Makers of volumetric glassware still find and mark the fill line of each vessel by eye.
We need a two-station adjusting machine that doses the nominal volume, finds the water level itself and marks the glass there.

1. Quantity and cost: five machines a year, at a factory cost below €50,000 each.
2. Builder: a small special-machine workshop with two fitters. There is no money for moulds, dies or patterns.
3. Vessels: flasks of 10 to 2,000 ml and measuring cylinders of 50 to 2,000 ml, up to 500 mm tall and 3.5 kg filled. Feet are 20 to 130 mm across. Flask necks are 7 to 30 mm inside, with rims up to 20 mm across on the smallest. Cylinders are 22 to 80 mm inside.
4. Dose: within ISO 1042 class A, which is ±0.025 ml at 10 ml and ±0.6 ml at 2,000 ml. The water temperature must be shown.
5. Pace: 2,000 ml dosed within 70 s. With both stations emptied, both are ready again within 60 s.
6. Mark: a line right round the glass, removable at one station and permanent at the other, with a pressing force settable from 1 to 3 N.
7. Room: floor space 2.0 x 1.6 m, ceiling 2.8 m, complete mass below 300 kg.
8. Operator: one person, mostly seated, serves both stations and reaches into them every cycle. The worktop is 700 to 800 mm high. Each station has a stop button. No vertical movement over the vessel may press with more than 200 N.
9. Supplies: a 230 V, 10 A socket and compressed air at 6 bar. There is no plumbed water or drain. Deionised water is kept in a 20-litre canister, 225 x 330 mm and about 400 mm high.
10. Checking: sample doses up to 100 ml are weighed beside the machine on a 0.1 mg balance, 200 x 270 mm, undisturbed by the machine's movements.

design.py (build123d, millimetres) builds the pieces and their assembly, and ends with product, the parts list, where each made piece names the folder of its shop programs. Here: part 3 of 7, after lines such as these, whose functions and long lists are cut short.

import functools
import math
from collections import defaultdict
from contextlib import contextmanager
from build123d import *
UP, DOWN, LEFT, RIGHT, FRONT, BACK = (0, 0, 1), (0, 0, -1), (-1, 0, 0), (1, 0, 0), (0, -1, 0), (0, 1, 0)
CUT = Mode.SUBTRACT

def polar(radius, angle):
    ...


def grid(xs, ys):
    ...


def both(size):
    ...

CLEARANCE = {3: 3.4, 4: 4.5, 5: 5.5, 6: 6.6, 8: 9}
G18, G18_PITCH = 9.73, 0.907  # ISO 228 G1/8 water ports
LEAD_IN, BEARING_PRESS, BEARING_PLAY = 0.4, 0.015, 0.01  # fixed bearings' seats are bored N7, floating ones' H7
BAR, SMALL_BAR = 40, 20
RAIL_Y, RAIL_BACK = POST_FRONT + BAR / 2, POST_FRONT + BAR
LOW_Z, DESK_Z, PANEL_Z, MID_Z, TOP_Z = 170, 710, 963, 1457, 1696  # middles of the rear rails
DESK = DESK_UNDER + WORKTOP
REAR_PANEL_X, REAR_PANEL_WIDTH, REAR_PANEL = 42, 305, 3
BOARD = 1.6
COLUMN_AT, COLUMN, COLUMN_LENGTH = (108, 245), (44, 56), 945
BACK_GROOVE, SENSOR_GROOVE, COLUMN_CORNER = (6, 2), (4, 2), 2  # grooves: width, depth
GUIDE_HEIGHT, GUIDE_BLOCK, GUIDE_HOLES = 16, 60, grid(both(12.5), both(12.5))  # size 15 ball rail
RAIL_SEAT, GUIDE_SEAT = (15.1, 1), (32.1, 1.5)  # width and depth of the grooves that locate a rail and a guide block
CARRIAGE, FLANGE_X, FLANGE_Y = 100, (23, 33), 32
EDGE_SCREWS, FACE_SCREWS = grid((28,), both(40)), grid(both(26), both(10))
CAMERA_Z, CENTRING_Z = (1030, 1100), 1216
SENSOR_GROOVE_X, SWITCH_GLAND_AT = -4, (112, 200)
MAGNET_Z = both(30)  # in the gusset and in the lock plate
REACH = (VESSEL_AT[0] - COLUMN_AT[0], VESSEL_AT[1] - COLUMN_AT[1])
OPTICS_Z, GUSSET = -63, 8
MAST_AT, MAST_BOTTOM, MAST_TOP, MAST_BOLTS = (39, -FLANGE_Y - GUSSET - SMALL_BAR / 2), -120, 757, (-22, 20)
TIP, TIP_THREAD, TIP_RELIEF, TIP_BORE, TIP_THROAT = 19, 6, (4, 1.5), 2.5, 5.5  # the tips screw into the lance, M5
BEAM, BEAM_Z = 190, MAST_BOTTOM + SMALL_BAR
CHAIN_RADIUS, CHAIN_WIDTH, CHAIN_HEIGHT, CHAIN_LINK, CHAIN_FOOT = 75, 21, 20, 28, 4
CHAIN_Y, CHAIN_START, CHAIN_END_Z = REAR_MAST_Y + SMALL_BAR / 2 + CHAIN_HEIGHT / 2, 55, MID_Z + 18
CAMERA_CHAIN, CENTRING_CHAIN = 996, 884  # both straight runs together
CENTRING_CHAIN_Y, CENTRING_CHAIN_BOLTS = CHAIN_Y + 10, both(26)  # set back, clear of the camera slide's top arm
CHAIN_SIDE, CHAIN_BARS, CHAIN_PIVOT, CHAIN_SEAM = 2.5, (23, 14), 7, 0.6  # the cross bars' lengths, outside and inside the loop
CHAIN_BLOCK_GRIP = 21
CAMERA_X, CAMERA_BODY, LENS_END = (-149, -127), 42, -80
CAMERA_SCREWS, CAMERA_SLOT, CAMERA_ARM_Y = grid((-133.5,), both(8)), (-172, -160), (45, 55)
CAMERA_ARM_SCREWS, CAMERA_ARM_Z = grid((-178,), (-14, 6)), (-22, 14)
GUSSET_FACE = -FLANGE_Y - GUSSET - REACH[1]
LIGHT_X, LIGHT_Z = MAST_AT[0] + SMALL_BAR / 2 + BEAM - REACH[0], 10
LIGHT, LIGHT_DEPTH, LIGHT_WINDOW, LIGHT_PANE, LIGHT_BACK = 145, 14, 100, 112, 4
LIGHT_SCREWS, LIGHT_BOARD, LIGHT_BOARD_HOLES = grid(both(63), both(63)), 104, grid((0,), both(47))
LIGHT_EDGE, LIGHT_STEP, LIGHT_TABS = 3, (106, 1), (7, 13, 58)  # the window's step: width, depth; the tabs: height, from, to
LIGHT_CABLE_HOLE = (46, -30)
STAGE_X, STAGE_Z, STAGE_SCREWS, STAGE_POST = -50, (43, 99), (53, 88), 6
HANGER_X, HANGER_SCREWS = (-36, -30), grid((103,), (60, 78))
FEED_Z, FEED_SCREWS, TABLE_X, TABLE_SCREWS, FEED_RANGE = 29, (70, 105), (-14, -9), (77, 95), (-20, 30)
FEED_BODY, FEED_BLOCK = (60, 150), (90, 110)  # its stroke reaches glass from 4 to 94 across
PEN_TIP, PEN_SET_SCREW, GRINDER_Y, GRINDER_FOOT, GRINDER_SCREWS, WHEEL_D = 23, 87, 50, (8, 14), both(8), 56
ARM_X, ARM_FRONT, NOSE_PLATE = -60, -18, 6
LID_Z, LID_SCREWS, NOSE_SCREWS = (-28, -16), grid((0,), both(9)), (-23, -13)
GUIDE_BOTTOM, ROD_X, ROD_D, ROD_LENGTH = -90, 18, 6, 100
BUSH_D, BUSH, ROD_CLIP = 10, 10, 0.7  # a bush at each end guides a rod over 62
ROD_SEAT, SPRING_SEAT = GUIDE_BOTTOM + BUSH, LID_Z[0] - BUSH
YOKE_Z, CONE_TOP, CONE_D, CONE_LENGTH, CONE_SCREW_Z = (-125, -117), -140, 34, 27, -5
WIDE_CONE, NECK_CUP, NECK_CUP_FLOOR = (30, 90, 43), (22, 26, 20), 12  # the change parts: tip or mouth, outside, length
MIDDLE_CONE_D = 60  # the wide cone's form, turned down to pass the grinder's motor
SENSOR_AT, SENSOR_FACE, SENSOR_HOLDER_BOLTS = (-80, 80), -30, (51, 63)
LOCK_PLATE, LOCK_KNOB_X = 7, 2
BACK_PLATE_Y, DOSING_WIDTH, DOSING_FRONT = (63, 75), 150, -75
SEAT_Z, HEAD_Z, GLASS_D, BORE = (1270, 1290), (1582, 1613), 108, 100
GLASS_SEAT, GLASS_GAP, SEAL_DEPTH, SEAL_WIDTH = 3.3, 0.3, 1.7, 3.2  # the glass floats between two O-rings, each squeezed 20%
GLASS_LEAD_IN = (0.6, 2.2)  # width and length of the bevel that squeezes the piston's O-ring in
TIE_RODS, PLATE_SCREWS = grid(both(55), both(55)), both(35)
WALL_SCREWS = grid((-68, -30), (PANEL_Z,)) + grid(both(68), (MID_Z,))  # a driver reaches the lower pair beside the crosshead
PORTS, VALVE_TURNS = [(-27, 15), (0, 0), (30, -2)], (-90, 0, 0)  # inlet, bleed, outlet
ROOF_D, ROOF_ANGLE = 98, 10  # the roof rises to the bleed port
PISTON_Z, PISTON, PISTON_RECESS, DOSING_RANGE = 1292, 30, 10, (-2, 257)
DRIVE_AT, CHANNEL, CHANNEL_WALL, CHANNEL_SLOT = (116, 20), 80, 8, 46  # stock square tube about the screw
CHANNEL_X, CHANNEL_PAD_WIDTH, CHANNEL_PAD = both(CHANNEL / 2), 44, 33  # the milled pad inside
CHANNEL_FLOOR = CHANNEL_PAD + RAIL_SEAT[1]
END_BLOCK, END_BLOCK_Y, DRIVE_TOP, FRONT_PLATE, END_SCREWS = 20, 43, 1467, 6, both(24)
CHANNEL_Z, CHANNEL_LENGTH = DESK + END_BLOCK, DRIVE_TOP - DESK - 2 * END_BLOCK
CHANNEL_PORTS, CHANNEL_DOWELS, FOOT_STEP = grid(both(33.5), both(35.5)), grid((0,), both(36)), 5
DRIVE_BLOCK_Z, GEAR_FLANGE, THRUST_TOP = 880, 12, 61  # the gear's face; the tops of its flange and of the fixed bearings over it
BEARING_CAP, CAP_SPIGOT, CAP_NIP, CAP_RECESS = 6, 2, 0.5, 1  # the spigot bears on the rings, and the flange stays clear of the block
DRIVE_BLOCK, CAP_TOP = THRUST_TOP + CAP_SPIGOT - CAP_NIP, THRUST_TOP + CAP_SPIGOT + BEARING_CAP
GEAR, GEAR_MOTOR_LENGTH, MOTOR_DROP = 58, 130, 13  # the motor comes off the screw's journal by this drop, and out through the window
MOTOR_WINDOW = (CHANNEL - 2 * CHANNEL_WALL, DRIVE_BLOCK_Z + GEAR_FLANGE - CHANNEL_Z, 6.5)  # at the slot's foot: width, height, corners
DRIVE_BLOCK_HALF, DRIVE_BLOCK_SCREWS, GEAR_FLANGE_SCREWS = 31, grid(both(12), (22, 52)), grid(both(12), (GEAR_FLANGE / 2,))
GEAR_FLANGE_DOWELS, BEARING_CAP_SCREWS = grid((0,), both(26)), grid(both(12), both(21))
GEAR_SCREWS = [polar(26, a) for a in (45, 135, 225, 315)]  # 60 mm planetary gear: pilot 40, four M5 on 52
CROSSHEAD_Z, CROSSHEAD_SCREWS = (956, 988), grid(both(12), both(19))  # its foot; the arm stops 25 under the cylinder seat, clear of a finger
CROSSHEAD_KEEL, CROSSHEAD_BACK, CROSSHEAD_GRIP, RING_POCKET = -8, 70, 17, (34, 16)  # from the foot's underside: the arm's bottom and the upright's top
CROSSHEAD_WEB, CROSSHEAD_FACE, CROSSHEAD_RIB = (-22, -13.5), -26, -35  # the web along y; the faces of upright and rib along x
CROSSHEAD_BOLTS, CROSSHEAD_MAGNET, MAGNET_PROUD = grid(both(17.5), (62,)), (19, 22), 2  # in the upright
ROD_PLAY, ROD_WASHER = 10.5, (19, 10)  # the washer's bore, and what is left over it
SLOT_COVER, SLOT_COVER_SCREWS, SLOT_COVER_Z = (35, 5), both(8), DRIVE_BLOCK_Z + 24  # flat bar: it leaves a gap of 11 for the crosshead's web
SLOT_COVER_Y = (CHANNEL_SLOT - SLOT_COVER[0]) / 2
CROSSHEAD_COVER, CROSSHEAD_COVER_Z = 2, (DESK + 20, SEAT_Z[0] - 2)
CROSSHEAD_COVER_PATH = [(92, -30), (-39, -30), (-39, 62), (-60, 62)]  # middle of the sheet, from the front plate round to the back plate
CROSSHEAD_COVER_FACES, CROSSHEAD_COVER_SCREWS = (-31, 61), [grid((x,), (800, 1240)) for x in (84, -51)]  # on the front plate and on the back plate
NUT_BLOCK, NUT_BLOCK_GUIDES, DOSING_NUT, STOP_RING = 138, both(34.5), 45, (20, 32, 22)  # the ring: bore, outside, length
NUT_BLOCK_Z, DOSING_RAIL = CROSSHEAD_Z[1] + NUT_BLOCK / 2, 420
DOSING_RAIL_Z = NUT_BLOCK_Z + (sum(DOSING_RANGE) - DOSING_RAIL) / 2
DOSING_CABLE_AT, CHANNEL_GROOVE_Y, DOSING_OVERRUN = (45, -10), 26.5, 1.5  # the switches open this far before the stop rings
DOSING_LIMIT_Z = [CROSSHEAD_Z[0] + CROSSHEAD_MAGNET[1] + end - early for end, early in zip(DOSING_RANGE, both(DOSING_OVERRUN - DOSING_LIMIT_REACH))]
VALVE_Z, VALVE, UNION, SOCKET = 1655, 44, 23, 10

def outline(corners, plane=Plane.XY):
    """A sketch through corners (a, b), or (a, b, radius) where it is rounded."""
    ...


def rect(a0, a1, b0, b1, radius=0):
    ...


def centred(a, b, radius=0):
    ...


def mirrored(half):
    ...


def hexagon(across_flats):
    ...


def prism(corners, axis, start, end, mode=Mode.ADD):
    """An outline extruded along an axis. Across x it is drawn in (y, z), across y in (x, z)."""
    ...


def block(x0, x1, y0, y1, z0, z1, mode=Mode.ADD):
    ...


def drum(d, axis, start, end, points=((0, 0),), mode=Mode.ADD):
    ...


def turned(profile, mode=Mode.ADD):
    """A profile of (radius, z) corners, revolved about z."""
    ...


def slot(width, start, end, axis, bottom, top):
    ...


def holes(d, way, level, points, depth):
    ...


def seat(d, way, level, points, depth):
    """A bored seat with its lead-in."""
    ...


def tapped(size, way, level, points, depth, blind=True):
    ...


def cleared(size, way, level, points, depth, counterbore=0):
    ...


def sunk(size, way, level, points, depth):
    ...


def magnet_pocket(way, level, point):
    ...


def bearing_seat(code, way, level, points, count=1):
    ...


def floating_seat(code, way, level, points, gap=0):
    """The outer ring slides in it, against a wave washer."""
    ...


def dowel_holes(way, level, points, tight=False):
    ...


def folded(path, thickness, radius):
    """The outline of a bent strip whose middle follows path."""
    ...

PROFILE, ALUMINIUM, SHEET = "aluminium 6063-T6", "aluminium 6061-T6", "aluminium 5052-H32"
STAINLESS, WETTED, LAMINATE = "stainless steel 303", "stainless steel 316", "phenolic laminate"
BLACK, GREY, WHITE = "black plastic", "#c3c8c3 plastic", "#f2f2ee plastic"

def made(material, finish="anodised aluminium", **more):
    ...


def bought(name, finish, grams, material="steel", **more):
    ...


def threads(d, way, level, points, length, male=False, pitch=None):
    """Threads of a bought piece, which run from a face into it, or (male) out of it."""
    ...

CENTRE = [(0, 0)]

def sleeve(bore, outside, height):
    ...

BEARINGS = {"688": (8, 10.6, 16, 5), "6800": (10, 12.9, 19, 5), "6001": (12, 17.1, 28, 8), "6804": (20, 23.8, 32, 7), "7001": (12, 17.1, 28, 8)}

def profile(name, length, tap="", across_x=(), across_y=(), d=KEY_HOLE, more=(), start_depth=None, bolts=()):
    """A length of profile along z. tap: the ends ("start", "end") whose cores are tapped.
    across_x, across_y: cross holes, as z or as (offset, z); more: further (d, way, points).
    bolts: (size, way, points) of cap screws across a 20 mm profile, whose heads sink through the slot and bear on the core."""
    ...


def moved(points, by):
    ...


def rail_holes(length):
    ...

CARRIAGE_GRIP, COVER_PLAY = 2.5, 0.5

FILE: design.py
@made(ALUMINIUM)
def make_camera_arm():
    front, back = CAMERA_ARM_Y
    x = CAMERA_ARM_SCREWS[0][0]
    with BuildPart() as arm:
        prism([(-204, front, 2), (-147, front), (-147, back), (-186, back, 5), (x + 8, GUSSET_FACE), (x - 8, GUSSET_FACE)], "z", *CAMERA_ARM_Z)
        slot(CLEARANCE[4], (CAMERA_SLOT[0] - 0.5, 0), (CAMERA_SLOT[1] + 7, 0), "y", front, back)
        tapped(4, BACK, GUSSET_FACE, CAMERA_ARM_SCREWS, 10)
    return arm.part


CAMERA_HOLDER_BACK, CAMERA_HOLDER_GRIP = CAMERA_ARM_Y[1] + 6, 15


@made(ALUMINIUM)
def make_camera_holder():
    front, back = CAMERA_BODY / 2, CAMERA_HOLDER_BACK
    with BuildPart() as holder:
        prism([(-143, front), (CAMERA_X[1], front), (CAMERA_X[1], back), (-178, back), (-178, CAMERA_ARM_Y[1]), (-143, CAMERA_ARM_Y[1], 3.1)], "z", -14, 14)
        tapped(4, BACK, back, grid(CAMERA_SLOT, (0,)), back - CAMERA_ARM_Y[1], False)
        cleared(3, BACK, back, CAMERA_SCREWS, back - front, back - front - CAMERA_HOLDER_GRIP)
    return holder.part


CAMERA = "USB 3 machine-vision camera, 5 MP, with 25 mm C-mount macro lens and plug"


@bought(CAMERA, "#1c1d20 paint", 160, "aluminium", threads=threads(3, BACK, CAMERA_BODY / 2, CAMERA_SCREWS, 6))
def make_camera():
    with BuildPart() as camera:
        prism(centred(CAMERA_BODY, CAMERA_BODY, 3), "x", *CAMERA_X)
        for d, start, end in ((27, 0, 44), (33, 6, 16), (34, 19, 29), (31, 32, LENS_END - CAMERA_X[1])):
            drum(d, "x", CAMERA_X[1] + start, CAMERA_X[1] + end)
        drum(2, "x", CAMERA_X[1] + 19, CAMERA_X[1] + 29, [polar(17.3, a) for a in range(0, 360, 20)], CUT)  # the focusing ring's ribs
        for x in (CAMERA_X[0] + 8, CAMERA_X[0] + 14):  # the seams of the case's middle band, on top and in front
            block(x, x + 0.8, -CAMERA_BODY, 0.6 - CAMERA_BODY / 2, *both(CAMERA_BODY), CUT)
            block(x, x + 0.8, *both(CAMERA_BODY), CAMERA_BODY / 2 - 0.6, CAMERA_BODY, CUT)
        holes(24, RIGHT, LENS_END, CENTRE, 4)
        tapped(3, BACK, CAMERA_BODY / 2, CAMERA_SCREWS, 6)
    return camera.part


@bought(CAMERA, "#6fa3dc plastic", 8, "PVC")
def make_camera_plug():
    with BuildPart() as plug:
        prism(rect(-6, 8, -13, -4, 3), "x", CAMERA_X[0] - 26, CAMERA_X[0])
    return plug.part


# The backlight's pieces are drawn lying, about its middle, with z toward the camera and x toward the front.
LIGHT_BEAM_HOLES = [(REACH[1] - MAST_AT[1], BEAM_Z - OPTICS_Z - LIGHT_Z + z) for z in both(10)]
PANE_Z = LIGHT_DEPTH - 5


@made(SHEET, "#eceeee paint")
def make_light_back():
    half, (x, low), (_, high) = LIGHT / 2, *LIGHT_BEAM_HOLES
    tab, near, far = LIGHT_TABS
    with BuildPart() as plate:
        prism([(half, -half, 12), (half, half, 12), (-half, half, 12), (-half, high + 40, 10), (x + 10, high + 10, 10), (x - 10, high + 10, 2), (x - 10, low - 10, 2), (-half, -half)], "z", -LIGHT_BACK, 0)
        for start, end in ((-far, -near), (near, far)):
            prism([(half, start), (half + tab, start, 2), (half + tab, end, 2), (half, end)], "z", -LIGHT_BACK, 0)
        cleared(5, UP, 0, LIGHT_BEAM_HOLES, LIGHT_BACK)
        cleared(3, UP, 0, LIGHT_SCREWS, LIGHT_BACK)
        tapped(3, UP, 0, LIGHT_BOARD_HOLES, LIGHT_BACK, False)
        holes(7, UP, 0, [(-LIGHT_CABLE_HOLE[0], LIGHT_CABLE_HOLE[1])], LIGHT_BACK)
    return plate.part


@made(ALUMINIUM, "#eceeee paint")
def make_light_frame():
    with BuildPart() as frame:
        prism(centred(LIGHT, LIGHT, 12), "z", 0, LIGHT_DEPTH)
        fillet(frame.edges().group_by(Axis.Z)[-1], LIGHT_EDGE)
        prism(centred(LIGHT_STEP[0], LIGHT_STEP[0], 10), "z", LIGHT_DEPTH - LIGHT_STEP[1], LIGHT_DEPTH, CUT)
        prism(centred(LIGHT_PANE + 1, LIGHT_PANE + 1, 6.5), "z", 0, PANE_Z + 3, CUT)
        prism(centred(LIGHT_WINDOW, LIGHT_WINDOW, 7), "z", 0, LIGHT_DEPTH, CUT)
        tapped(3, DOWN, 0, LIGHT_SCREWS, 8)
    return frame.part


@made("acrylic", "#ffffff plastic")
def make_opal_pane():
    with BuildPart() as pane:
        prism(centred(LIGHT_PANE, LIGHT_PANE, 7), "z", 0, 3)
    return pane.part

@made("acrylic", "#30352f plastic")
def make_shade_strip():
    """Darkens the meniscus from below."""
    half = LIGHT_WINDOW / 2 - 0.5
    with BuildPart() as strip:
        prism([(-half, -half, 7), (half, -half, 7), (half, 17 - half), (-half, 17 - half)], "z", 0, 1)
    return strip.part


@made("FR4", "white")
def make_light_board():
    with BuildPart() as board:
        prism(centred(LIGHT_BOARD, LIGHT_BOARD, 4), "z", 0, BOARD)
        holes(3.2, UP, BOARD, LIGHT_BOARD_HOLES, BOARD)
        holes(7, UP, BOARD, [(-LIGHT_CABLE_HOLE[0], LIGHT_CABLE_HOLE[1])], BOARD)
    return board.part


# ---------------------------------------------------------------- Marker
STAGE_BEAM_HOLES = [(STAGE_X, BEAM_Z - OPTICS_Z + z) for z in both(10)]
STAGE = "dovetail height stage 28x56 with rack, knob and lock"


@made(ALUMINIUM)
def make_stage_post():
    with BuildPart() as post:
        prism(rect(STAGE_X - 15, STAGE_X + 14, MAST_BOTTOM - OPTICS_Z, STAGE_Z[1] + 4, 2), "y", GUSSET_FACE, GUSSET_FACE + STAGE_POST)
        tapped(4, FRONT, GUSSET_FACE, STAGE_BEAM_HOLES, STAGE_POST, False)
        cleared(4, FRONT, GUSSET_FACE, grid((STAGE_X,), STAGE_SCREWS), STAGE_POST)
    return post.part


@bought(STAGE, "#1c1d20 paint", 90, "aluminium", threads=threads(4, BACK, GUSSET_FACE, grid((STAGE_X,), STAGE_SCREWS), 7) + threads(3, RIGHT, HANGER_X[0], HANGER_SCREWS, 7))
def make_height_stage():
    """Set once by hand, to bring the marker level with the optical axis."""
    middle = sum(STAGE_Z) / 2
    with BuildPart() as stage:
        block(STAGE_X - 14, HANGER_X[0], GUSSET_FACE - 25, GUSSET_FACE, *STAGE_Z)
        block(STAGE_X - 14, STAGE_X - 12, GUSSET_FACE - 12, GUSSET_FACE - 10, *STAGE_Z, CUT)
        drum(25, "y", GUSSET_FACE - 44, GUSSET_FACE - 25, [(STAGE_X, middle)])
        holes(5, FRONT, GUSSET_FACE - 25, grid([STAGE_X + x for x in both(8)], [middle + z for z in both(21)]), 3)  # its own screws' wells
        tapped(4, BACK, GUSSET_FACE, grid((STAGE_X,), STAGE_SCREWS), 7)
        tapped(3, RIGHT, HANGER_X[0], HANGER_SCREWS, 7)
    return stage.part


@bought(STAGE, "aluminium", 8, "aluminium")
def make_stage_knob():
    with BuildPart() as knob:
        drum(20, "y", GUSSET_FACE - 52, GUSSET_FACE - 44, [(STAGE_X, sum(STAGE_Z) / 2)])
        chamfer(knob.edges().group_by(Axis.Y)[0], 1)
    return knob.part


@made(ALUMINIUM)
def make_feed_hanger():
    thickness = HANGER_X[1] - HANGER_X[0]
    with BuildPart() as hanger:
        prism([(60, 15), (GUSSET_FACE, 15), (GUSSET_FACE, 85), (92, 85), (92, 43, 5), (60, 43)], "x", *HANGER_X)
        cleared(3, RIGHT, HANGER_X[1], HANGER_SCREWS + grid(FEED_SCREWS, (FEED_Z,)), thickness)
    return hanger.part


AIR_SLIDE = "guided low-friction pneumatic cylinder with slide table, from 0.1 bar, bore 6, stroke 50, with flow controls"


@bought(AIR_SLIDE, "aluminium", 120, "aluminium", threads=threads(3, LEFT, HANGER_X[1], grid(FEED_SCREWS, (FEED_Z,)), 7))
def make_air_slide():
    with BuildPart() as slide:
        block(HANGER_X[1], TABLE_X[0], *FEED_BODY, FEED_Z - 14, FEED_Z + 14)
        block(TABLE_X[0] - 5, TABLE_X[0], FEED_BLOCK[0] + FEED_RANGE[0], FEED_BLOCK[1] + FEED_RANGE[1], FEED_Z - 4.05, FEED_Z + 4.05, CUT)
        holes(2.5, FRONT, FEED_BODY[0], grid((HANGER_X[1] + 6,), [FEED_Z + z for z in (-9, -3, 3, 9)]), 3)
        tapped(3, LEFT, HANGER_X[1], grid(FEED_SCREWS, (FEED_Z,)), 7)
    return slide.part


@bought(AIR_SLIDE, "steel", 55, threads=threads(3, RIGHT, TABLE_X[1], grid(TABLE_SCREWS, (FEED_Z,)), 5))
def make_air_slide_table():
    with BuildPart() as table:
        block(TABLE_X[0] + 0.05, TABLE_X[1], 66, 120, FEED_Z - 13, FEED_Z + 13)
        block(TABLE_X[0] - 4.95, TABLE_X[1], *FEED_BLOCK, FEED_Z - 4, FEED_Z + 4)
        tapped(3, RIGHT, TABLE_X[1], grid(TABLE_SCREWS, (FEED_Z,)), 5, False)
    return table.part


HOLDER_FACE, HOLDER_Y = TABLE_X[1] + 6, (70, 102)


@made(ALUMINIUM)
def make_pen_holder():
    with BuildPart() as holder:
        prism([(TABLE_X[1], -10), (12, -10, 2), (12, 10, 2), (HOLDER_FACE, 10, 4.2), (HOLDER_FACE, 44), (TABLE_X[1], 44)], "y", *HOLDER_Y)
        seat(12.1, FRONT, HOLDER_Y[0], CENTRE, HOLDER_Y[1] - HOLDER_Y[0])
        cleared(3, RIGHT, HOLDER_FACE, grid(TABLE_SCREWS, (FEED_Z,)), 6)
        tapped(4, RIGHT, 12, [(PEN_SET_SCREW, 0)], 8, False)
    return holder.part


@bought("glass marking pen, 12 mm", BLACK, 10, "PP")
def make_pen():
    with BuildPart() as pen:
        turned([(0, 0), (0.6, 0), (2, 8), (6, 14), (6, 86), (5, 87), (0, 87)])
    return pen.part


@made(ALUMINIUM)
def make_grinder_holder():
    low, high = GRINDER_FOOT
    with BuildPart() as holder:
        prism(rect(-13, 13, GRINDER_Y - 13, HOLDER_Y[1], 4), "z", low, high)
        block(TABLE_X[1], HOLDER_FACE, *HOLDER_Y, high, 44)
        cleared(3, RIGHT, HOLDER_FACE, grid(TABLE_SCREWS, (FEED_Z,)), 6)
        sunk(3, DOWN, low, grid(GRINDER_SCREWS, (GRINDER_Y,)), high - low)
        holes(7, UP, high, [(0, GRINDER_Y)], high - low)
    return holder.part


GRINDER = "brushless motor 22 mm, 24 V 25 W, 8000 rpm, with its controller built in"


@bought(GRINDER, "#1c1d20 paint", 105, threads=threads(3, DOWN, 0, grid(GRINDER_SCREWS, (0,)), 5))
def make_grinder_motor():
    with BuildPart() as motor:
        turned([(2.05, -2), (3.45, -2), (3.45, 0), (11, 0), (11, 57), (10, 58), (0, 58), (0, 40), (2.05, 40)])
        for z in (6, 42, 54):  # the seams of flange, controller and end cap
            turned(rect(10.5, 12, z, z + 0.8), CUT)
        tapped(3, DOWN, 0, grid(GRINDER_SCREWS, (0,)), 5)
    return motor.part


@bought(GRINDER, "steel", 6)
def make_grinder_shaft():
    with BuildPart() as shaft:
        drum(4, "z", -18, 39.9)
    return shaft.part


@bought("diamond marking wheel 56x1 with 90 degree edge and hub, bore 4", "steel", 22, threads=threads(3, RIGHT, 6, [(0, 3.3)], 4))
def make_marking_wheel():
    """Pressed on with 2 N, it takes 0.017 Nm, half the motor's rating."""
    with BuildPart() as wheel:
        turned([(2, -4), (6, -4), (6, -0.5), (WHEEL_D / 2 - 0.5, -0.5), (WHEEL_D / 2, 0), (WHEEL_D / 2 - 0.5, 0.5), (6, 0.5), (6, 6), (2, 6)])
        tapped(3, RIGHT, 6, [(0, 3.3)], 6, False)
    return wheel.part


# ---------------------------------------------------------------- Energy chains
def chain_path(carriage_z, straight):
    """Heights, over the carriage's middle, of the loop's centre and of the fixed end."""
    end = CHAIN_END_Z - carriage_z
    return (straight + CHAIN_START + end) / 2, end


def energy_chain(carriage_z, straight, y=CHAIN_Y, bolts=tuple(z for _, z in EDGE_SCREWS)):
    """Up from the carriage, over the loop, and down to the rear frame."""
    loop, end = chain_path(carriage_z, straight)
    r, h, half = CHAIN_RADIUS, CHAIN_HEIGHT / 2, CHAIN_WIDTH / 2
    rise, bow = loop - CHAIN_START, math.pi * r
    length = straight + bow
    count = round(length / CHAIN_LINK)

    def edge(run, out):
        if run <= rise:
            return -out, CHAIN_START + run
        if run >= rise + bow:
            return 2 * r + out, loop - (run - rise - bow)
        y, z = polar(r + out, 180 - 180 * (run - rise) / bow)
        return r + y, loop + z

    def band(runs, outer, inner):
        return [edge(run, outer) for run in runs] + [edge(run, inner) for run in runs[::-1]]

    way = [0, *(rise + bow * k / 16 for k in range(17)), length]
    pivots = [(k + 0.5) * length / count for k in range(count)]
    seams = [[edge(run + a, out) for a, out in ((4, h + 1), (9, h / 2), (9, -h / 2), (4, -h - 1), (5, -h - 1), (10, -h / 2), (10, h / 2), (5, h + 1))] for run in pivots]
    with BuildSketch(Plane.YZ) as windows:
        for run in pivots[:-1]:
            for side, bar in zip((1, -1), CHAIN_BARS):
                gap = [run + CHAIN_LINK / 2 + a for a in both((CHAIN_LINK - bar) / 2)]
                add(outline(band(gap, side * (h + 1), side * (h - 3))[::-side]))
    with BuildSketch(Plane.YZ) as marks:
        for corners in seams:
            add(outline(corners[::-1]))
        with Locations(*[edge(run, 0) for run in pivots]):
            Circle(CHAIN_PIVOT / 2)
    wall = RAIL_BACK + REAR_PANEL - COLUMN_AT[1] - y
    with BuildPart() as chain:
        prism(band(way, h, -h), "x", -half, half)
        prism(band([-1, *way[1:-1], length + 1], h - 2, 2 - h), "x", *both(half - CHAIN_SIDE), CUT)
        extrude(windows.sketch, half - CHAIN_SIDE, both=True, mode=CUT)
        for side in both(half):
            extrude(Pos(side) * marks.sketch, CHAIN_SEAM, both=True, mode=CUT)
        block(-half, half, -h, CHAIN_FOOT - h, -48, CHAIN_START + 4)
        block(-half, half, wall, 2 * r - h + CHAIN_FOOT, end - 34, end + 4)
        sunk(4, BACK, CHAIN_FOOT - h, grid((0,), bolts), CHAIN_FOOT)
        sunk(5, BACK, 2 * r - h + CHAIN_FOOT, [(0, MID_Z - carriage_z)], CHAIN_HEIGHT)
    return chain.part


@bought("energy chain 16x16, R75, 1232 long, with end brackets", "#232426 plastic", 260, "PA6", flexible=True)
def make_left_camera_chain():
    return energy_chain(CAMERA_Z[0], CAMERA_CHAIN)


@bought("energy chain 16x16, R75, 1232 long, with its end brackets", "#232426 plastic", 260, "PA6", flexible=True)
def make_right_camera_chain():
    return energy_chain(CAMERA_Z[1], CAMERA_CHAIN)


@bought("energy chain 16x16, R75, 1120 long, with end brackets", "#232426 plastic", 240, "PA6", flexible=True)
def make_centring_chain():
    return energy_chain(CENTRING_Z, CENTRING_CHAIN, CENTRING_CHAIN_Y, CENTRING_CHAIN_BOLTS)


# ================================================================ Centring slide
SPACER_FACE = REACH[0] + ARM_X - SMALL_BAR / 2


@made("PVC", "#4c5058 plastic")
def make_lock_plate():
    """Its right edge passes the nuts of the sensor flag, however they are turned."""
    front = -FLANGE_Y - LOCK_PLATE
    with BuildPart() as plate:
        prism(rect(-18, FLANGE_X[1] + 1, *both(CARRIAGE / 2), 1), "y", front, -FLANGE_Y)
        sunk(4, FRONT, front, EDGE_SCREWS, LOCK_PLATE)
        tapped(6, FRONT, front, [(LOCK_KNOB_X, 0)], LOCK_PLATE, False)
        magnet_pocket(BACK, -FLANGE_Y, (SENSOR_GROOVE_X, MAGNET_Z[1]))
    return plate.part


@bought("knurled screw M6 with plastic head and tip", BLACK, 9, threads=threads(6, DOWN, 0, CENTRE, 10, True))
def make_lock_knob():
    with BuildPart() as knob:
        turned([(0, -10), (3, -10), (3, 3), (6, 3), (6, 10), (9, 10), (9, 19, 1.5), (4, 19), (4, 17), (0, 17)])
    return knob.part


@made(ALUMINIUM)
def make_chain_block():
    back = CENTRING_CHAIN_Y - CHAIN_HEIGHT / 2
    with BuildPart() as part:
        prism(rect(FLANGE_X[0] - 1, FLANGE_X[1] + 1, *both(48), 2), "y", FLANGE_Y, back)
        cleared(4, BACK, back, EDGE_SCREWS, back - FLANGE_Y, back - FLANGE_Y - CHAIN_BLOCK_GRIP)
        tapped(4, BACK, back, grid(EDGE_SCREWS[0][:1], CENTRING_CHAIN_BOLTS), 10)
    return part.part


@made(ALUMINIUM)
def make_arm_spacer():
    with BuildPart() as spacer:
        prism(centred(2 * FLANGE_Y, 2 * SMALL_BAR, 2), "x", FLANGE_X[1], SPACER_FACE)
        cleared(4, RIGHT, SPACER_FACE, FACE_SCREWS, SPACER_FACE - FLANGE_X[1])
    return spacer.part


@made(PROFILE)
def make_centring_arm():
    bolts = [(z, y - REACH[1] - ARM_FRONT) for y, z in FACE_SCREWS] + [(-10, y - ARM_FRONT) for y in SENSOR_HOLDER_BOLTS]
    return profile("20x40", FLANGE_Y - REACH[1] - ARM_FRONT, "start", bolts=[(4, LEFT, bolts)])


LID_MIDDLE, RODS, TIP_STORE_X = sum(LID_Z) / 2, grid(both(ROD_X), (0,)), -ROD_X


@made(ALUMINIUM)
def make_nose_plate():
    front = ARM_FRONT - NOSE_PLATE
    with BuildPart() as plate:
        prism([(ARM_X - 10, LID_Z[0]), (-7, LID_Z[0]), (-7, LID_Z[1]), (-20, LID_Z[1], 6), (ARM_X + 10, 20), (ARM_X - 10, 20)], "y", front, ARM_FRONT)
        cleared(5, FRONT, front, grid((ARM_X,), both(10)), NOSE_PLATE)
        cleared(4, FRONT, front, grid(NOSE_SCREWS, (LID_MIDDLE,)), NOSE_PLATE)
    return plate.part


@made(ALUMINIUM)
def make_guide_lid():
    with BuildPart() as lid:
        prism(centred(57, -2 * ARM_FRONT, 1), "z", *LID_Z)
        holes(7, UP, LID_Z[1], CENTRE + RODS, LID_Z[1] - LID_Z[0])
        cleared(4, UP, LID_Z[1], LID_SCREWS, LID_Z[1] - LID_Z[0])
        tapped(4, FRONT, ARM_FRONT, grid(NOSE_SCREWS, (LID_MIDDLE,)), 8)
        tapped(5, BACK, -ARM_FRONT, [(TIP_STORE_X, LID_MIDDLE)], TIP_THREAD + 1)
    return lid.part


@made(ALUMINIUM)
def make_cone_guide():
    top = LID_Z[0]
    with BuildPart() as guide:
        prism(centred(54, 28, 3), "z", GUIDE_BOTTOM, top)
        for x, side in grid(both(10), both(1)):
            block(x - 2.5, x + 2.5, *sorted((side * 11, side * 14)), GUIDE_BOTTOM, top, CUT)
        drum(9, "z", GUIDE_BOTTOM, top, grid(both(30), (0,)), CUT)  # a flute in each narrow side
        holes(7, UP, top, CENTRE, top - GUIDE_BOTTOM)
        for way, end in ((UP, top), (DOWN, GUIDE_BOTTOM)):
            seat(BUSH_D - 0.02, way, end, RODS, top - GUIDE_BOTTOM)
        tapped(4, UP, top, LID_SCREWS, 10)
    return guide.part


@bought("sintered bronze bush 6x10x10, ISO 2795", "bronze", 3.5, "sintered bronze")
def make_rod_bush():
    return sleeve(ROD_D + 0.04, BUSH_D, BUSH)


@bought("ground shaft 6 h6 x 100, stainless, with a groove for a clip", "stainless steel", 22, "stainless steel")
def make_cone_rod():
    with BuildPart() as rod:
        drum(ROD_D, "z", YOKE_Z[0], YOKE_Z[0] + ROD_LENGTH)
        chamfer(rod.edges().filter_by(GeomType.CIRCLE), 0.5)
        turned(rect(2, ROD_D, ROD_SEAT, ROD_SEAT + ROD_CLIP + 0.05), CUT)
    return rod.part


SPRING_WIRE, SPRING_D, SPRING_COILS, SPRING_FREE, SPRING_FITTED = 0.6, 8, 16, 55, SPRING_SEAT - ROD_SEAT - ROD_CLIP


@made("stainless steel 304", "stainless steel")
def make_cone_spring():
    return sleeve(SPRING_D - 2 * SPRING_WIRE, SPRING_D, SPRING_FITTED)


@made(ALUMINIUM)
def make_yoke():
    with BuildPart() as yoke:
        prism(centred(48, 24, 4), "z", *YOKE_Z)
        holes(15.5, UP, YOKE_Z[1], CENTRE, YOKE_Z[1] - YOKE_Z[0])
        bearing_seat("6800", DOWN, YOKE_Z[0], CENTRE)
        seat(ROD_D - 0.02, UP, YOKE_Z[1], RODS, YOKE_Z[1] - YOKE_Z[0])
    return yoke.part


STEM_END = CONE_TOP - 9
STEM_PROFILE = [(3.25, STEM_END), (4.6, STEM_END), (4.97, STEM_END + 1), (4.97, CONE_TOP), (6.3, CONE_TOP), (6.3, YOKE_Z[0]), (5.005, YOKE_Z[0]), (5.005, YOKE_Z[0] + 5.2), (4.7, YOKE_Z[0] + 5.5), (3.25, YOKE_Z[0] + 5.5)]
CONE_SEAT = [(CONE_D / 2, -1), (CONE_D / 2 - 1, 0), (5.4, 0), (5, -0.4), (5, -10), (3.25, -10)]
CONE_PROFILE = [(3.25, -CONE_LENGTH), (4.5, -CONE_LENGTH), (CONE_D / 2, -10), *CONE_SEAT]
WIDE_CONE_PROFILE = [(3.25, -WIDE_CONE[2]), (WIDE_CONE[0] / 2, -WIDE_CONE[2]), (WIDE_CONE[1] / 2, -13), (WIDE_CONE[1] / 2, -10), (CONE_D / 2, -10), *CONE_SEAT]
MIDDLE_CONE_PROFILE = [*WIDE_CONE_PROFILE[:2], (MIDDLE_CONE_D / 2, (MIDDLE_CONE_D - WIDE_CONE[0]) / 2 - WIDE_CONE[2]), (MIDDLE_CONE_D / 2, -10), *WIDE_CONE_PROFILE[4:]]
NECK_CUP_PROFILE = [(3.25, -NECK_CUP_FLOOR), (4.5, -NECK_CUP_FLOOR), (NECK_CUP[0] / 2, -NECK_CUP[2]), (NECK_CUP[1] / 2, -NECK_CUP[2]), (NECK_CUP[1] / 2, -1), (NECK_CUP[1] / 2 - 1, 0), *CONE_SEAT[2:]]


@made(STAINLESS, "stainless steel")
def make_cone_stem():
    with BuildPart() as stem:
        turned(STEM_PROFILE)
    return stem.part


def cone(corners, hub):
    """It comes off the stem with its set screw."""
    with BuildPart() as part:
        turned(corners)
        tapped(3, BACK, hub / 2, [(0, CONE_SCREW_Z)], hub / 2 - 4, False)
    return part.part


@made("acetal (POM)", "#e0463c plastic")
def make_centring_cone():
    """For necks from 10 to 33 wide."""
    return cone(CONE_PROFILE, CONE_D)


@made("acetal (POM)", "#e0463c plastic")
def make_wide_cone():
    """For cylinders from 32 to 88 wide."""
    return cone(WIDE_CONE_PROFILE, CONE_D)


@made("acetal (POM)", "#e0463c plastic")
def make_middle_cone():
    """For cylinders from 32 to 58 wide at the grinding station, where the motor would meet the wide cone."""
    return cone(MIDDLE_CONE_PROFILE, CONE_D)


@made("acetal (POM)", "#e0463c plastic")
def make_neck_cup():
    """Takes the smallest flasks by the outside of their rims, from 10 to 21 across."""
    return cone(NECK_CUP_PROFILE, NECK_CUP[1])


@made(ALUMINIUM)
def make_sensor_holder():
    with BuildPart() as holder:
        prism(rect(SENSOR_AT[0] - 10, ARM_X - 10, 45, SENSOR_AT[1] + 10, 2), "z", -15, -5)
        holes(12, UP, -5, [SENSOR_AT], 10)  # M12x1
        tapped(4, RIGHT, ARM_X - 10, grid(SENSOR_HOLDER_BOLTS, (-10,)), 12)
    return holder.part


SENSOR = "inductive sensor M12x1, range 8 mm on all metals, 24 V, with plug"


@bought(SENSOR, "nickel", 25, "brass", threads=threads(12, UP, 8, CENTRE, 32, True, 1))
def make_gap_sensor():
    with BuildPart() as sensor:
        drum(12, "z", 8, 40)
        prism(hexagon(17), "z", 25, 29)
    return sensor.part


@bought(SENSOR, "#f0803c plastic", 1, "PBT")
def make_sensor_face():
    with BuildPart() as face:
        drum(10.5, "z", 0, 8)
    return face.part


@bought(SENSOR, "#f0803c plastic", 8, "TPU")
def make_sensor_plug():
    with BuildPart() as plug:
        turned([(0, 40), (6, 40), (6, 58), (3.5, 68), (0, 68)])
    return plug.part


# ================================================================ Dosing unit
END_BLOCK_Z = (DESK + END_BLOCK / 2, DRIVE_TOP - END_BLOCK / 2)
BACK_PLATE_SCREWS = grid([DRIVE_AT[0] + x for x in END_SCREWS], END_BLOCK_Z)
SEAT_SCREWS, HEAD_SCREWS = (grid(PLATE_SCREWS, (sum(z) / 2,)) for z in (SEAT_Z, HEAD_Z))
DOSING_PLATE = rect(*both(DOSING_WIDTH / 2), DOSING_FRONT, BACK_PLATE_Y[0])
BACK_PLATE = BACK_PLATE_Y[1] - BACK_PLATE_Y[0]


@made(SHEET, "#b9bbbd paint")
def make_back_plate():
    """Drawn from its foot."""
    half, right, down = DOSING_WIDTH / 2, DRIVE_AT[0] + CHANNEL_X[1], (0, -DESK)
    with BuildPart() as plate:
        prism(moved([(-half, DESK), (right, DESK), (right, DRIVE_TOP), (half, DRIVE_TOP), (half, HEAD_Z[1]), (-half, HEAD_Z[1])], down), "y", 0, BACK_PLATE)
        sunk(5, BACK, BACK_PLATE, moved(BACK_PLATE_SCREWS, down), BACK_PLATE)
        cleared(6, BACK, BACK_PLATE, moved(SEAT_SCREWS + HEAD_SCREWS, down), BACK_PLATE)
        cleared(5, BACK, BACK_PLATE, moved(WALL_SCREWS, down), BACK_PLATE)
        tapped(4, FRONT, 0, moved(CROSSHEAD_COVER_SCREWS[1], down), BACK_PLATE, False)
    return plate.part


@made(SHEET, "#e4e6e7 paint")
def make_front_plate():
    with BuildPart() as plate:
        prism(rect(*CHANNEL_X, 0, DRIVE_TOP - DESK, 1), "y", -FRONT_PLATE, 0)
        cleared(5, BACK, 0, moved(grid(END_SCREWS, END_BLOCK_Z), (0, -DESK)), FRONT_PLATE)
        tapped(4, FRONT, -FRONT_PLATE, moved(CROSSHEAD_COVER_SCREWS[0], (-DRIVE_AT[0], -DESK)), FRONT_PLATE, False)
    return plate.part


@made(SHEET, "#b4b8b4 paint")
def make_crosshead_cover():
    """Shuts the bay in which the crosshead moves. The blank's edges are brushed round, 0.2 to 0.4, before it is bent."""
    with BuildPart() as cover:
        prism(folded(CROSSHEAD_COVER_PATH, CROSSHEAD_COVER, CROSSHEAD_COVER), "z", *CROSSHEAD_COVER_Z)
        for y, points in zip(CROSSHEAD_COVER_FACES, CROSSHEAD_COVER_SCREWS):
            cleared(4, FRONT, y, points, CROSSHEAD_COVER)
    return cover.part


# Middle along y, width, mouth and floor along x: the slot, the groove for the switches, the pad, the rail's seat
CHANNEL_CUTS = [(0, CHANNEL_SLOT, CHANNEL_X[0], CHANNEL_X[0] + CHANNEL_WALL), (CHANNEL_GROOVE_Y, SENSOR_GROOVE[0], CHANNEL_X[0], CHANNEL_X[0] + SENSOR_GROOVE[1]),
                (0, CHANNEL_PAD_WIDTH, CHANNEL_X[1] - CHANNEL_WALL, CHANNEL_PAD), (0, RAIL_SEAT[0], CHANNEL_PAD, CHANNEL_FLOOR)]


@made(PROFILE, "black anodised")
def make_drive_channel():
    """Square tube with both ends faced. Pad and rail seat are milled through its slot, which widens at the foot to let the motor out."""
    (left, right), inner = CHANNEL_X, CHANNEL - 2 * CHANNEL_WALL
    with BuildPart() as channel:
        prism(centred(CHANNEL, CHANNEL), "z", 0, CHANNEL_LENGTH)
        prism(centred(inner, inner), "z", 0, CHANNEL_LENGTH, CUT)
        for middle, width, mouth, floor in CHANNEL_CUTS:
            block(mouth, floor, middle - width / 2, middle + width / 2, 0, CHANNEL_LENGTH, CUT)
        width, height, corner = MOTOR_WINDOW
        prism(rect(*both(width / 2), -height, height, corner), "x", left, left + CHANNEL_WALL, CUT)
        for way, end in ((DOWN, 0), (UP, CHANNEL_LENGTH)):
            tapped(5, way, end, CHANNEL_PORTS, 12)
            dowel_holes(way, end, CHANNEL_DOWELS)
        tapped(3, RIGHT, right, moved(rail_holes(DOSING_RAIL), (0, DOSING_RAIL_Z - CHANNEL_Z)), right - CHANNEL_FLOOR, False)
        sunk(5, RIGHT, right, moved(DRIVE_BLOCK_SCREWS + GEAR_FLANGE_SCREWS, (0, DRIVE_BLOCK_Z - CHANNEL_Z)), right - CHANNEL_PAD)
        tapped(3, LEFT, left + SENSOR_GROOVE[1], [(CHANNEL_GROOVE_Y, z - CHANNEL_Z) for z in DOSING_LIMIT_Z], CHANNEL_WALL - SENSOR_GROOVE[1], False)
    return channel.part


SLOT_COVER_SEATS = grid([SLOT_COVER_Y + y for y in SLOT_COVER_SCREWS], (DRIVE_BLOCK_Z + DRIVE_BLOCK_SCREWS[1][1], END_BLOCK_Z[1]))


@made(ALUMINIUM, "black anodised")
def make_slot_cover():
    """Keeps fingers and dust out of the channel. It runs beside the crosshead's web."""
    width, thickness = SLOT_COVER
    with BuildPart() as cover:
        block(-thickness, 0, *both(width / 2), 0, DRIVE_TOP - SLOT_COVER_Z)
        sunk(4, LEFT, -thickness, moved(SLOT_COVER_SEATS, (-SLOT_COVER_Y, -SLOT_COVER_Z)), thickness)
    return cover.part


def end_block(way):
    """way: toward its outer face."""
    outer_face = way[2] * END_BLOCK / 2
    prism(rect(*CHANNEL_X, *both(END_BLOCK_Y), 2), "z", *both(END_BLOCK / 2))
    cleared(5, way, outer_face, CHANNEL_PORTS, END_BLOCK, 5)
    dowel_holes((0, 0, -way[2]), -outer_face, CHANNEL_DOWELS, True)
    for side in (FRONT, BACK):
        tapped(5, side, side[1] * END_BLOCK_Y, grid(END_SCREWS, (0,)), END_BLOCK_Y - DRIVE_BLOCK_HALF + 0.5, way == UP)


@made(ALUMINIUM, "black anodised")
def make_drive_foot():
    with BuildPart() as foot:
        end_block(DOWN)
        prism(rect(-CHANNEL, DRIVE_BLOCK_HALF, *both(DRIVE_BLOCK_HALF), 6.5), "z", *both(END_BLOCK / 2), CUT)  # open toward the window, for the motor's end
        block(-CHANNEL, CHANNEL_PORTS[0][0] + 6, *both(CHANNEL), -END_BLOCK / 2, FOOT_STEP - END_BLOCK / 2, CUT)  # for the screws' heads beside the opening
    return foot.part


# Where the stop rings stand, and how far the top one lies in its block
STOP_RING_Z = (CROSSHEAD_Z[0] + RING_POCKET[1] + DOSING_RANGE[0] - STOP_RING[2], CROSSHEAD_Z[1] + NUT_BLOCK + DOSING_NUT + DOSING_RANGE[1])
TOP_RECESS = STOP_RING_Z[1] + STOP_RING[2] - DRIVE_TOP + END_BLOCK
TOP_BEARING_Z = STOP_RING_Z[1] + STOP_RING[2] + 1


@made(ALUMINIUM, "black anodised")
def make_drive_top():
    under = -END_BLOCK / 2
    with BuildPart() as top:
        end_block(UP)
        holes(22, DOWN, under, CENTRE, END_BLOCK - 5)
        holes(STOP_RING[1] + 0.5, DOWN, under, CENTRE, TOP_RECESS)
        floating_seat("6001", DOWN, under + TOP_RECESS, CENTRE, 1)
        prism(moved(rect(-CHANNEL, -DRIVE_BLOCK_HALF, *both(SLOT_COVER[0] / 2 + 6), 6.5), (0, SLOT_COVER_Y)), "z", under, -under, CUT)
        tapped(4, LEFT, -DRIVE_BLOCK_HALF, moved(SLOT_COVER_SEATS[1::2], (0, -END_BLOCK_Z[1])), 9)
    return top.part


@bought("polyurethane stop ring 20x32x22 for a ball screw, 92 Shore A, 2.5 kN", "black rubber", 13, "TPU")
def make_stop_ring():
    return sleeve(*STOP_RING)


# Drive block, gear flange, coupling and screw are drawn from the gear's face
THRUST_Z, THRUST_SPACER = THRUST_TOP - 2 * BEARINGS["7001"][3], 3
COUPLING_ROOM, COUPLING_TOP, COUPLING_BORES, COUPLING_SCREWS = THRUST_Z - THRUST_SPACER, 35, (14, 10), [(0, 10), (0, 29)]
COUPLING_WAY, COUPLING_TURN = 40, 27  # turned so, its set screws face the gap beside the slot cover
COUPLING_BACK = 17  # the room's back wall clears the coupling by 2, and keeps the screw holes behind it blind
DRIVE_BLOCK_OUTLINE = mirrored([(CHANNEL_PAD, 16), (27, DRIVE_BLOCK_HALF), (-DRIVE_BLOCK_HALF, DRIVE_BLOCK_HALF, 3)])


@made(ALUMINIUM)
def make_drive_block():
    """Carries the screw's fixed bearings. Its tongue lies in the rail's seat, and the coupling's room is open toward the slot."""
    with BuildPart() as part:
        prism(DRIVE_BLOCK_OUTLINE, "z", GEAR_FLANGE, DRIVE_BLOCK)
        block(CHANNEL_PAD, CHANNEL_FLOOR - 0.2, *both(RAIL_SEAT[0] / 2 - 0.05), GEAR_FLANGE, DRIVE_BLOCK)
        holes(22, UP, DRIVE_BLOCK, CENTRE, DRIVE_BLOCK)
        prism(rect(-CHANNEL, COUPLING_BACK, *both(COUPLING_WAY / 2), 12), "z", GEAR_FLANGE, COUPLING_ROOM, CUT)
        seat(BEARINGS["7001"][2] - BEARING_PRESS, UP, DRIVE_BLOCK, CENTRE, DRIVE_BLOCK - THRUST_Z)
        tapped(4, UP, DRIVE_BLOCK, BEARING_CAP_SCREWS, 11)
        dowel_holes(DOWN, GEAR_FLANGE, GEAR_FLANGE_DOWELS)
        tapped(5, RIGHT, CHANNEL_PAD, DRIVE_BLOCK_SCREWS, 11)
        tapped(4, LEFT, -DRIVE_BLOCK_HALF, moved(SLOT_COVER_SEATS[::2], (0, -DRIVE_BLOCK_Z)), 9)
    return part.part


@made(ALUMINIUM)
def make_bearing_cap():
    """Its spigot clamps the outer rings, whatever their width, and it carries the lower stop ring. Its screws take 1 Nm and thread-locking adhesive."""
    with BuildPart() as cap:
        prism(centred(40, 54, 4), "z", 0, BEARING_CAP)
        drum(BEARINGS["7001"][2] - 0.2, "z", -CAP_SPIGOT, 0)
        holes(23, UP, BEARING_CAP, CENTRE, BEARING_CAP + CAP_SPIGOT)
        holes(STOP_RING[1] + 0.5, UP, BEARING_CAP, CENTRE, CAP_RECESS)
        sunk(4, UP, BEARING_CAP, BEARING_CAP_SCREWS, BEARING_CAP)
    return cap.part


@bought("spacer ring 12x16x3, hardened and ground", "steel", 2)
def make_thrust_spacer():
    return sleeve(12.04, 16, THRUST_SPACER)


@made(ALUMINIUM)
def make_gear_flange():
    """It is screwed to the gear first. Once the crosshead's cover is off, and its two screws in the channel's wall and the coupling's upper set screw are undone,
    it drops off its dowels with motor and coupling, and they come out through the window, with the unit in place."""
    with BuildPart() as flange:
        prism(DRIVE_BLOCK_OUTLINE, "z", 0, GEAR_FLANGE)
        seat(40, DOWN, 0, CENTRE, GEAR_FLANGE)
        sunk(5, UP, GEAR_FLANGE, GEAR_SCREWS, GEAR_FLANGE)
        dowel_holes(UP, GEAR_FLANGE, GEAR_FLANGE_DOWELS, True)
        tapped(5, RIGHT, CHANNEL_PAD, GEAR_FLANGE_SCREWS, 10.5)
    return flange.part


GEAR_MOTOR = "servo gear motor 48 V 200 W, 0.64 Nm, planetary 5:1, 60 mm frame, 130 long, with 17-bit multi-turn absolute encoder"
GEAR_PLUG_Z = -58


@bought(GEAR_MOTOR, "#26282b paint", 1750, threads=threads(5, UP, 0, GEAR_SCREWS, 10))
def make_gear_motor():
    with BuildPart() as motor:
        drum(60, "z", -GEAR, 0)
        prism(centred(60, 60, 6), "z", -GEAR_MOTOR_LENGTH, -GEAR)
        drum(39.95, "z", 0, 3)
        prism(rect(-14, 14, GEAR_PLUG_Z - 18, GEAR_PLUG_Z + 18, 4), "x", -62, -29)  # keyed plug
        holes(14.1, UP, 3, CENTRE, 50)
        tapped(5, UP, 0, GEAR_SCREWS, 10)
    return motor.part


@bought(GEAR_MOTOR, "steel", 80)
def make_gear_shaft():
    with BuildPart() as shaft:
        turned([(0, -46.9), (7, -46.9), (7, 19.5), (6.5, 20), (0, 20)])
    return shaft.part


@bought("backlash-free jaw coupling D30, bores 14 and 10", "aluminium", 45, "aluminium", threads=threads(5, LEFT, -15, COUPLING_SCREWS, 8))
def make_coupling():
    gear, screw = (d / 2 for d in COUPLING_BORES)
    with BuildPart() as coupling:
        turned([(gear, 4), (15, 4), (15, 16), (14, 16), (14, 23), (15, 23), (15, COUPLING_TOP), (screw, COUPLING_TOP), (screw, 22.5), (4, 22.5), (4, 20.5), (gear, 20.5)])
        tapped(5, LEFT, -15, COUPLING_SCREWS, 15, False)
    return coupling.part

DOSING_SCREW = "ground ball screw 16x5 with preloaded threaded nut, ends machined"


@bought(DOSING_SCREW, "steel", 700, threads=threads(12, DOWN, THRUST_Z - 1, CENTRE, THRUST_Z - 1.5 - COUPLING_TOP, True, 1))
def make_dosing_screw():
    """The coupling's journal is thinner than the M12x1 thread, so that the lock nut passes over it."""
    top, journal, step = TOP_BEARING_Z - DRIVE_BLOCK_Z, COUPLING_BORES[1] / 2, COUPLING_TOP + 0.5
    with BuildPart() as screw:
        turned([(0, 23), (journal - 0.5, 23), (journal, 23.5), (journal, step), (6, step), (6, THRUST_TOP), (8, THRUST_TOP), (8, top), (6, top), (6, top + 8), (5.5, top + 8.5), (0, top + 8.5)])
    return screw.part


@bought(DOSING_SCREW, "steel", 220, threads=threads(26, DOWN, 0, CENTRE, 12, True, 1.5))
def make_dosing_nut():
    with BuildPart() as part:
        turned([(8.03, -12), (13, -12), (13, 0), (16.25, 0), (16.25, DOSING_NUT), (8.03, DOSING_NUT)])
    return part.part


NUT_BLOCK_X = (-18, CHANNEL_FLOOR - GUIDE_HEIGHT)
NUT_BLOCK_SCREWS = [(y, z + middle) for middle in NUT_BLOCK_GUIDES for y, z in GUIDE_HOLES]
NUT_THREAD, NUT_PILOT = 14.5, 17.5  # depths; the pilot's floor stays 1.4 over the upper counterbores


@made(ALUMINIUM)
def make_nut_block():
    end, width = NUT_BLOCK / 2, NUT_BLOCK_X[1] - NUT_BLOCK_X[0]
    with BuildPart() as part:
        block(NUT_BLOCK_X[0], NUT_BLOCK_X[1] + GUIDE_SEAT[1], -24, 24, -end, end)
        block(NUT_BLOCK_X[1], CHANNEL_FLOOR, *both(GUIDE_SEAT[0] / 2), -end, end, CUT)
        holes(17, UP, end, CENTRE, NUT_BLOCK)
        holes(24.5, UP, end, CENTRE, NUT_PILOT)
        holes(26, UP, end, CENTRE, NUT_THREAD)  # M26x1.5 for the ball nut
        cleared(3, LEFT, NUT_BLOCK_X[0], NUT_BLOCK_SCREWS, width, width - CARRIAGE_GRIP)
        tapped(5, DOWN, -end, CROSSHEAD_SCREWS, 12)
        tapped(5, LEFT, NUT_BLOCK_X[0], moved(CROSSHEAD_BOLTS, (0, CROSSHEAD_Z[0] - NUT_BLOCK_Z)), 14)
    return part.part


@made("steel C45", "zinc steel")
def make_crosshead():
    """About the screw. One solid arm, bolted under the nut block and to its face; it yields 0.03 mm per kN at the rod.
    The rod's screw has play in it, and is tightened once the piston has centred the rod in the glass."""
    x, y, (front, back), top = -DRIVE_AT[0], -DRIVE_AT[1], CROSSHEAD_WEB, CROSSHEAD_Z[1] - CROSSHEAD_Z[0]
    wall, half = CHANNEL_X[0] - 1, CHANNEL / 2
    notch = CROSSHEAD_FACE - 16.5  # round the slot cover
    with BuildPart() as arm:
        prism([(21, -25, 2), (21, 25, 2), (CROSSHEAD_FACE, 25, 2), (CROSSHEAD_FACE, back, 8.2), (notch, back, 8.2), (notch, y + 16), (x - 14, y + 14, 8), (x - 14, y - 14, 8),
               (wall - 20, y - 14, 10), (wall, front, 10), (CROSSHEAD_FACE - 2, front, 10), (NUT_BLOCK_X[0], -25, 10)], "z", CROSSHEAD_KEEL, CROSSHEAD_BACK)
        block(2 * x, CHANNEL_X[0], -half, half, top, CROSSHEAD_BACK, CUT)
        block(2 * x, CROSSHEAD_RIB, -half, half, CROSSHEAD_BOLTS[0][1] - 10, CROSSHEAD_BACK, CUT)
        block(NUT_BLOCK_X[0], half, -half, half, top, CROSSHEAD_BACK, CUT)
        block(CROSSHEAD_FACE + 4, half, -half, half, CROSSHEAD_KEEL, 0, CUT)
        holes(18, UP, top, CENTRE, top)
        holes(RING_POCKET[0], DOWN, 0, CENTRE, RING_POCKET[1])
        cleared(5, DOWN, 0, CROSSHEAD_SCREWS, top, top - CROSSHEAD_GRIP)
        cleared(5, RIGHT, NUT_BLOCK_X[0], CROSSHEAD_BOLTS, NUT_BLOCK_X[0] - CROSSHEAD_RIB)
        holes(ROD_PLAY, UP, top, [(x, y)], top)
        holes(ROD_WASHER[0], DOWN, CROSSHEAD_KEEL, [(x, y)], top - CROSSHEAD_KEEL - ROD_WASHER[1])
        magnet_pocket(LEFT, CROSSHEAD_FACE - MAGNET_PROUD, CROSSHEAD_MAGNET)
    return arm.part


PISTON_ROD = PISTON_Z + PISTON_RECESS - CROSSHEAD_Z[1]


@made("stainless steel 304", "stainless steel")
def make_piston_rod():
    with BuildPart() as rod:
        drum(16, "z", 0, PISTON_ROD)
        tapped(8, DOWN, 0, CENTRE, 16)
        tapped(8, UP, PISTON_ROD, CENTRE, 16)
    return rod.part


PISTON_R, BAND_GROOVE, SEAL_GROOVE = BORE / 2 - 0.3, (48.5, 5, 13), (47.5, 21, 24.5)
PISTON_PROFILE = [(42, 0), (PISTON_R - 1, 0), (PISTON_R, 1), (PISTON_R, BAND_GROOVE[1]), BAND_GROOVE[:2], BAND_GROOVE[::2], (PISTON_R, BAND_GROOVE[2]),
                  (PISTON_R, SEAL_GROOVE[1]), SEAL_GROOVE[:2], SEAL_GROOVE[::2], (PISTON_R, SEAL_GROOVE[2]), (PISTON_R, PISTON - 1), (PISTON_R - 1, PISTON), (0, PISTON), (0, PISTON_RECESS), (42, PISTON_RECESS)]


@made(WETTED, "stainless steel")
def make_piston():
    with BuildPart() as piston:
        turned(PISTON_PROFILE)
        tapped(8, DOWN, PISTON_RECESS, CENTRE, 12)
    return piston.part


@bought("PTFE guide band 100x97x8, split", "#eeeeea plastic", 8, "PTFE", flexible=True)
def make_guide_band():
    return sleeve(2 * BAND_GROOVE[0], BORE - 0.06, BAND_GROOVE[2] - BAND_GROOVE[1] - 0.1)


@bought("precision-bore borosilicate tube 100 +-0.02 x 4, 298 +-0.1 long, ends ground flat and outside to 108 -0.2, bore bevelled 0.6 x 15 degrees and polished", "clear", 870, "glass")
def make_dosing_glass():
    top, bore, (wide, long) = HEAD_Z[0] - SEAT_Z[1] + 2 * (GLASS_SEAT - GLASS_GAP), BORE / 2, GLASS_LEAD_IN
    with BuildPart() as glass:
        turned([(bore + wide, 0), (GLASS_D / 2, 0), (GLASS_D / 2, top), (bore + wide, top), (bore, top - long), (bore, long)])
    return glass.part


SEAL_LEVEL = GLASS_SEAT + (SEAL_DEPTH - GLASS_GAP) / 2


def glass_seat(way):
    middle, inward = (BORE + GLASS_D) / 4, -way[2]
    seat(GLASS_D + 0.4, way, 0, CENTRE, GLASS_SEAT)
    turned(rect(middle - SEAL_WIDTH / 2, middle + SEAL_WIDTH / 2, *sorted(inward * z for z in (GLASS_SEAT, GLASS_SEAT + SEAL_DEPTH))), CUT)


@made(ALUMINIUM)
def make_cylinder_seat():
    thickness = SEAT_Z[1] - SEAT_Z[0]
    with BuildPart() as plate:
        prism(DOSING_PLATE, "z", -thickness, 0)
        glass_seat(UP)
        holes(24, UP, 0, CENTRE, thickness)  # clears the rod and vents the room under the piston
        cleared(6, DOWN, -thickness, TIE_RODS, thickness, 7)
        tapped(6, BACK, BACK_PLATE_Y[0], grid(PLATE_SCREWS, (-thickness / 2,)), 15)
    return plate.part


HEAD, PORT_DEPTH = HEAD_Z[1] - HEAD_Z[0], 9
ROOF = ROOF_D / 2 * math.tan(math.radians(ROOF_ANGLE))


@made(WETTED, "stainless steel")
def make_cylinder_head():
    with BuildPart() as head:
        prism(DOSING_PLATE, "z", 0, HEAD)
        glass_seat(DOWN)
        turned([(0, GLASS_SEAT), (ROOF_D / 2, GLASS_SEAT), (0, GLASS_SEAT + ROOF)], CUT)
        holes(5.5, UP, HEAD, PORTS, HEAD)
        holes(8.8, UP, HEAD, PORTS, PORT_DEPTH + 3)
        holes(G18, UP, HEAD, PORTS, PORT_DEPTH)
        cleared(6, UP, HEAD, TIE_RODS, HEAD, 13)
        tapped(6, BACK, BACK_PLATE_Y[0], grid(PLATE_SCREWS, (HEAD / 2,)), 15)
    return head.part


@made("stainless steel 304", "stainless steel")
def make_tie_rod():
    """Both ends are faced: its length sets the glass's float and the seals' squeeze."""
    length = HEAD_Z[0] - SEAT_Z[1]
    with BuildPart() as rod:
        drum(12, "z", 0, length)
        tapped(6, DOWN, 0, CENTRE, 14)
        tapped(6, UP, length, CENTRE, 14)
    return rod.part


# ---------------------------------------------------------------- Valves and pipes
NIPPLE = VALVE_Z - HEAD_Z[1]
WATER_VALVE = "2/2 solenoid valve G1/8, bore 5, 24 V 8 W, shut without current, with plug"


def port(way, level, male=False):
    return threads(G18, way, level, CENTRE, 7 if male else PORT_DEPTH, male, G18_PITCH)


@bought("swivel union G1/8 x G1/8, 316, with EPDM sealing rings", "stainless steel", 45, "stainless steel 316", threads=port(DOWN, 0, True) + port(UP, NIPPLE, True))
def make_valve_nipple():
    with BuildPart() as nipple:
        drum(G18, "z", -7, NIPPLE + 7)
        drum(13, "z", 0, NIPPLE)
        for bottom, top in ((0, 8), (13, 28), (NIPPLE - 8, NIPPLE)):
            prism(hexagon(17), "z", bottom, top)
        drum(5, "z", -7, NIPPLE + 7, mode=CUT)
    return nipple.part


@bought(WATER_VALVE, "brass", 170, "brass", threads=port(DOWN, 0) + port(UP, VALVE))
def make_valve_body():
    """Kv 0.54, to 2 bar. Shut without current, with its pressure port toward the cylinder."""
    with BuildPart() as body:
        prism(centred(26, 26, 5), "z", 0, VALVE)
        prism(rect(-14.5, 14.5, 0, VALVE, 2), "y", -16, -11)
        for way in (LEFT, RIGHT):  # fixing holes
            holes(3.3, way, way[0] * 13, grid((0,), (VALVE / 2 - 9, VALVE / 2 + 9)), 4)
        drum(5, "z", 0, VALVE, mode=CUT)
        holes(G18, DOWN, 0, CENTRE, PORT_DEPTH)
        holes(G18, UP, VALVE, CENTRE, PORT_DEPTH)
    return body.part
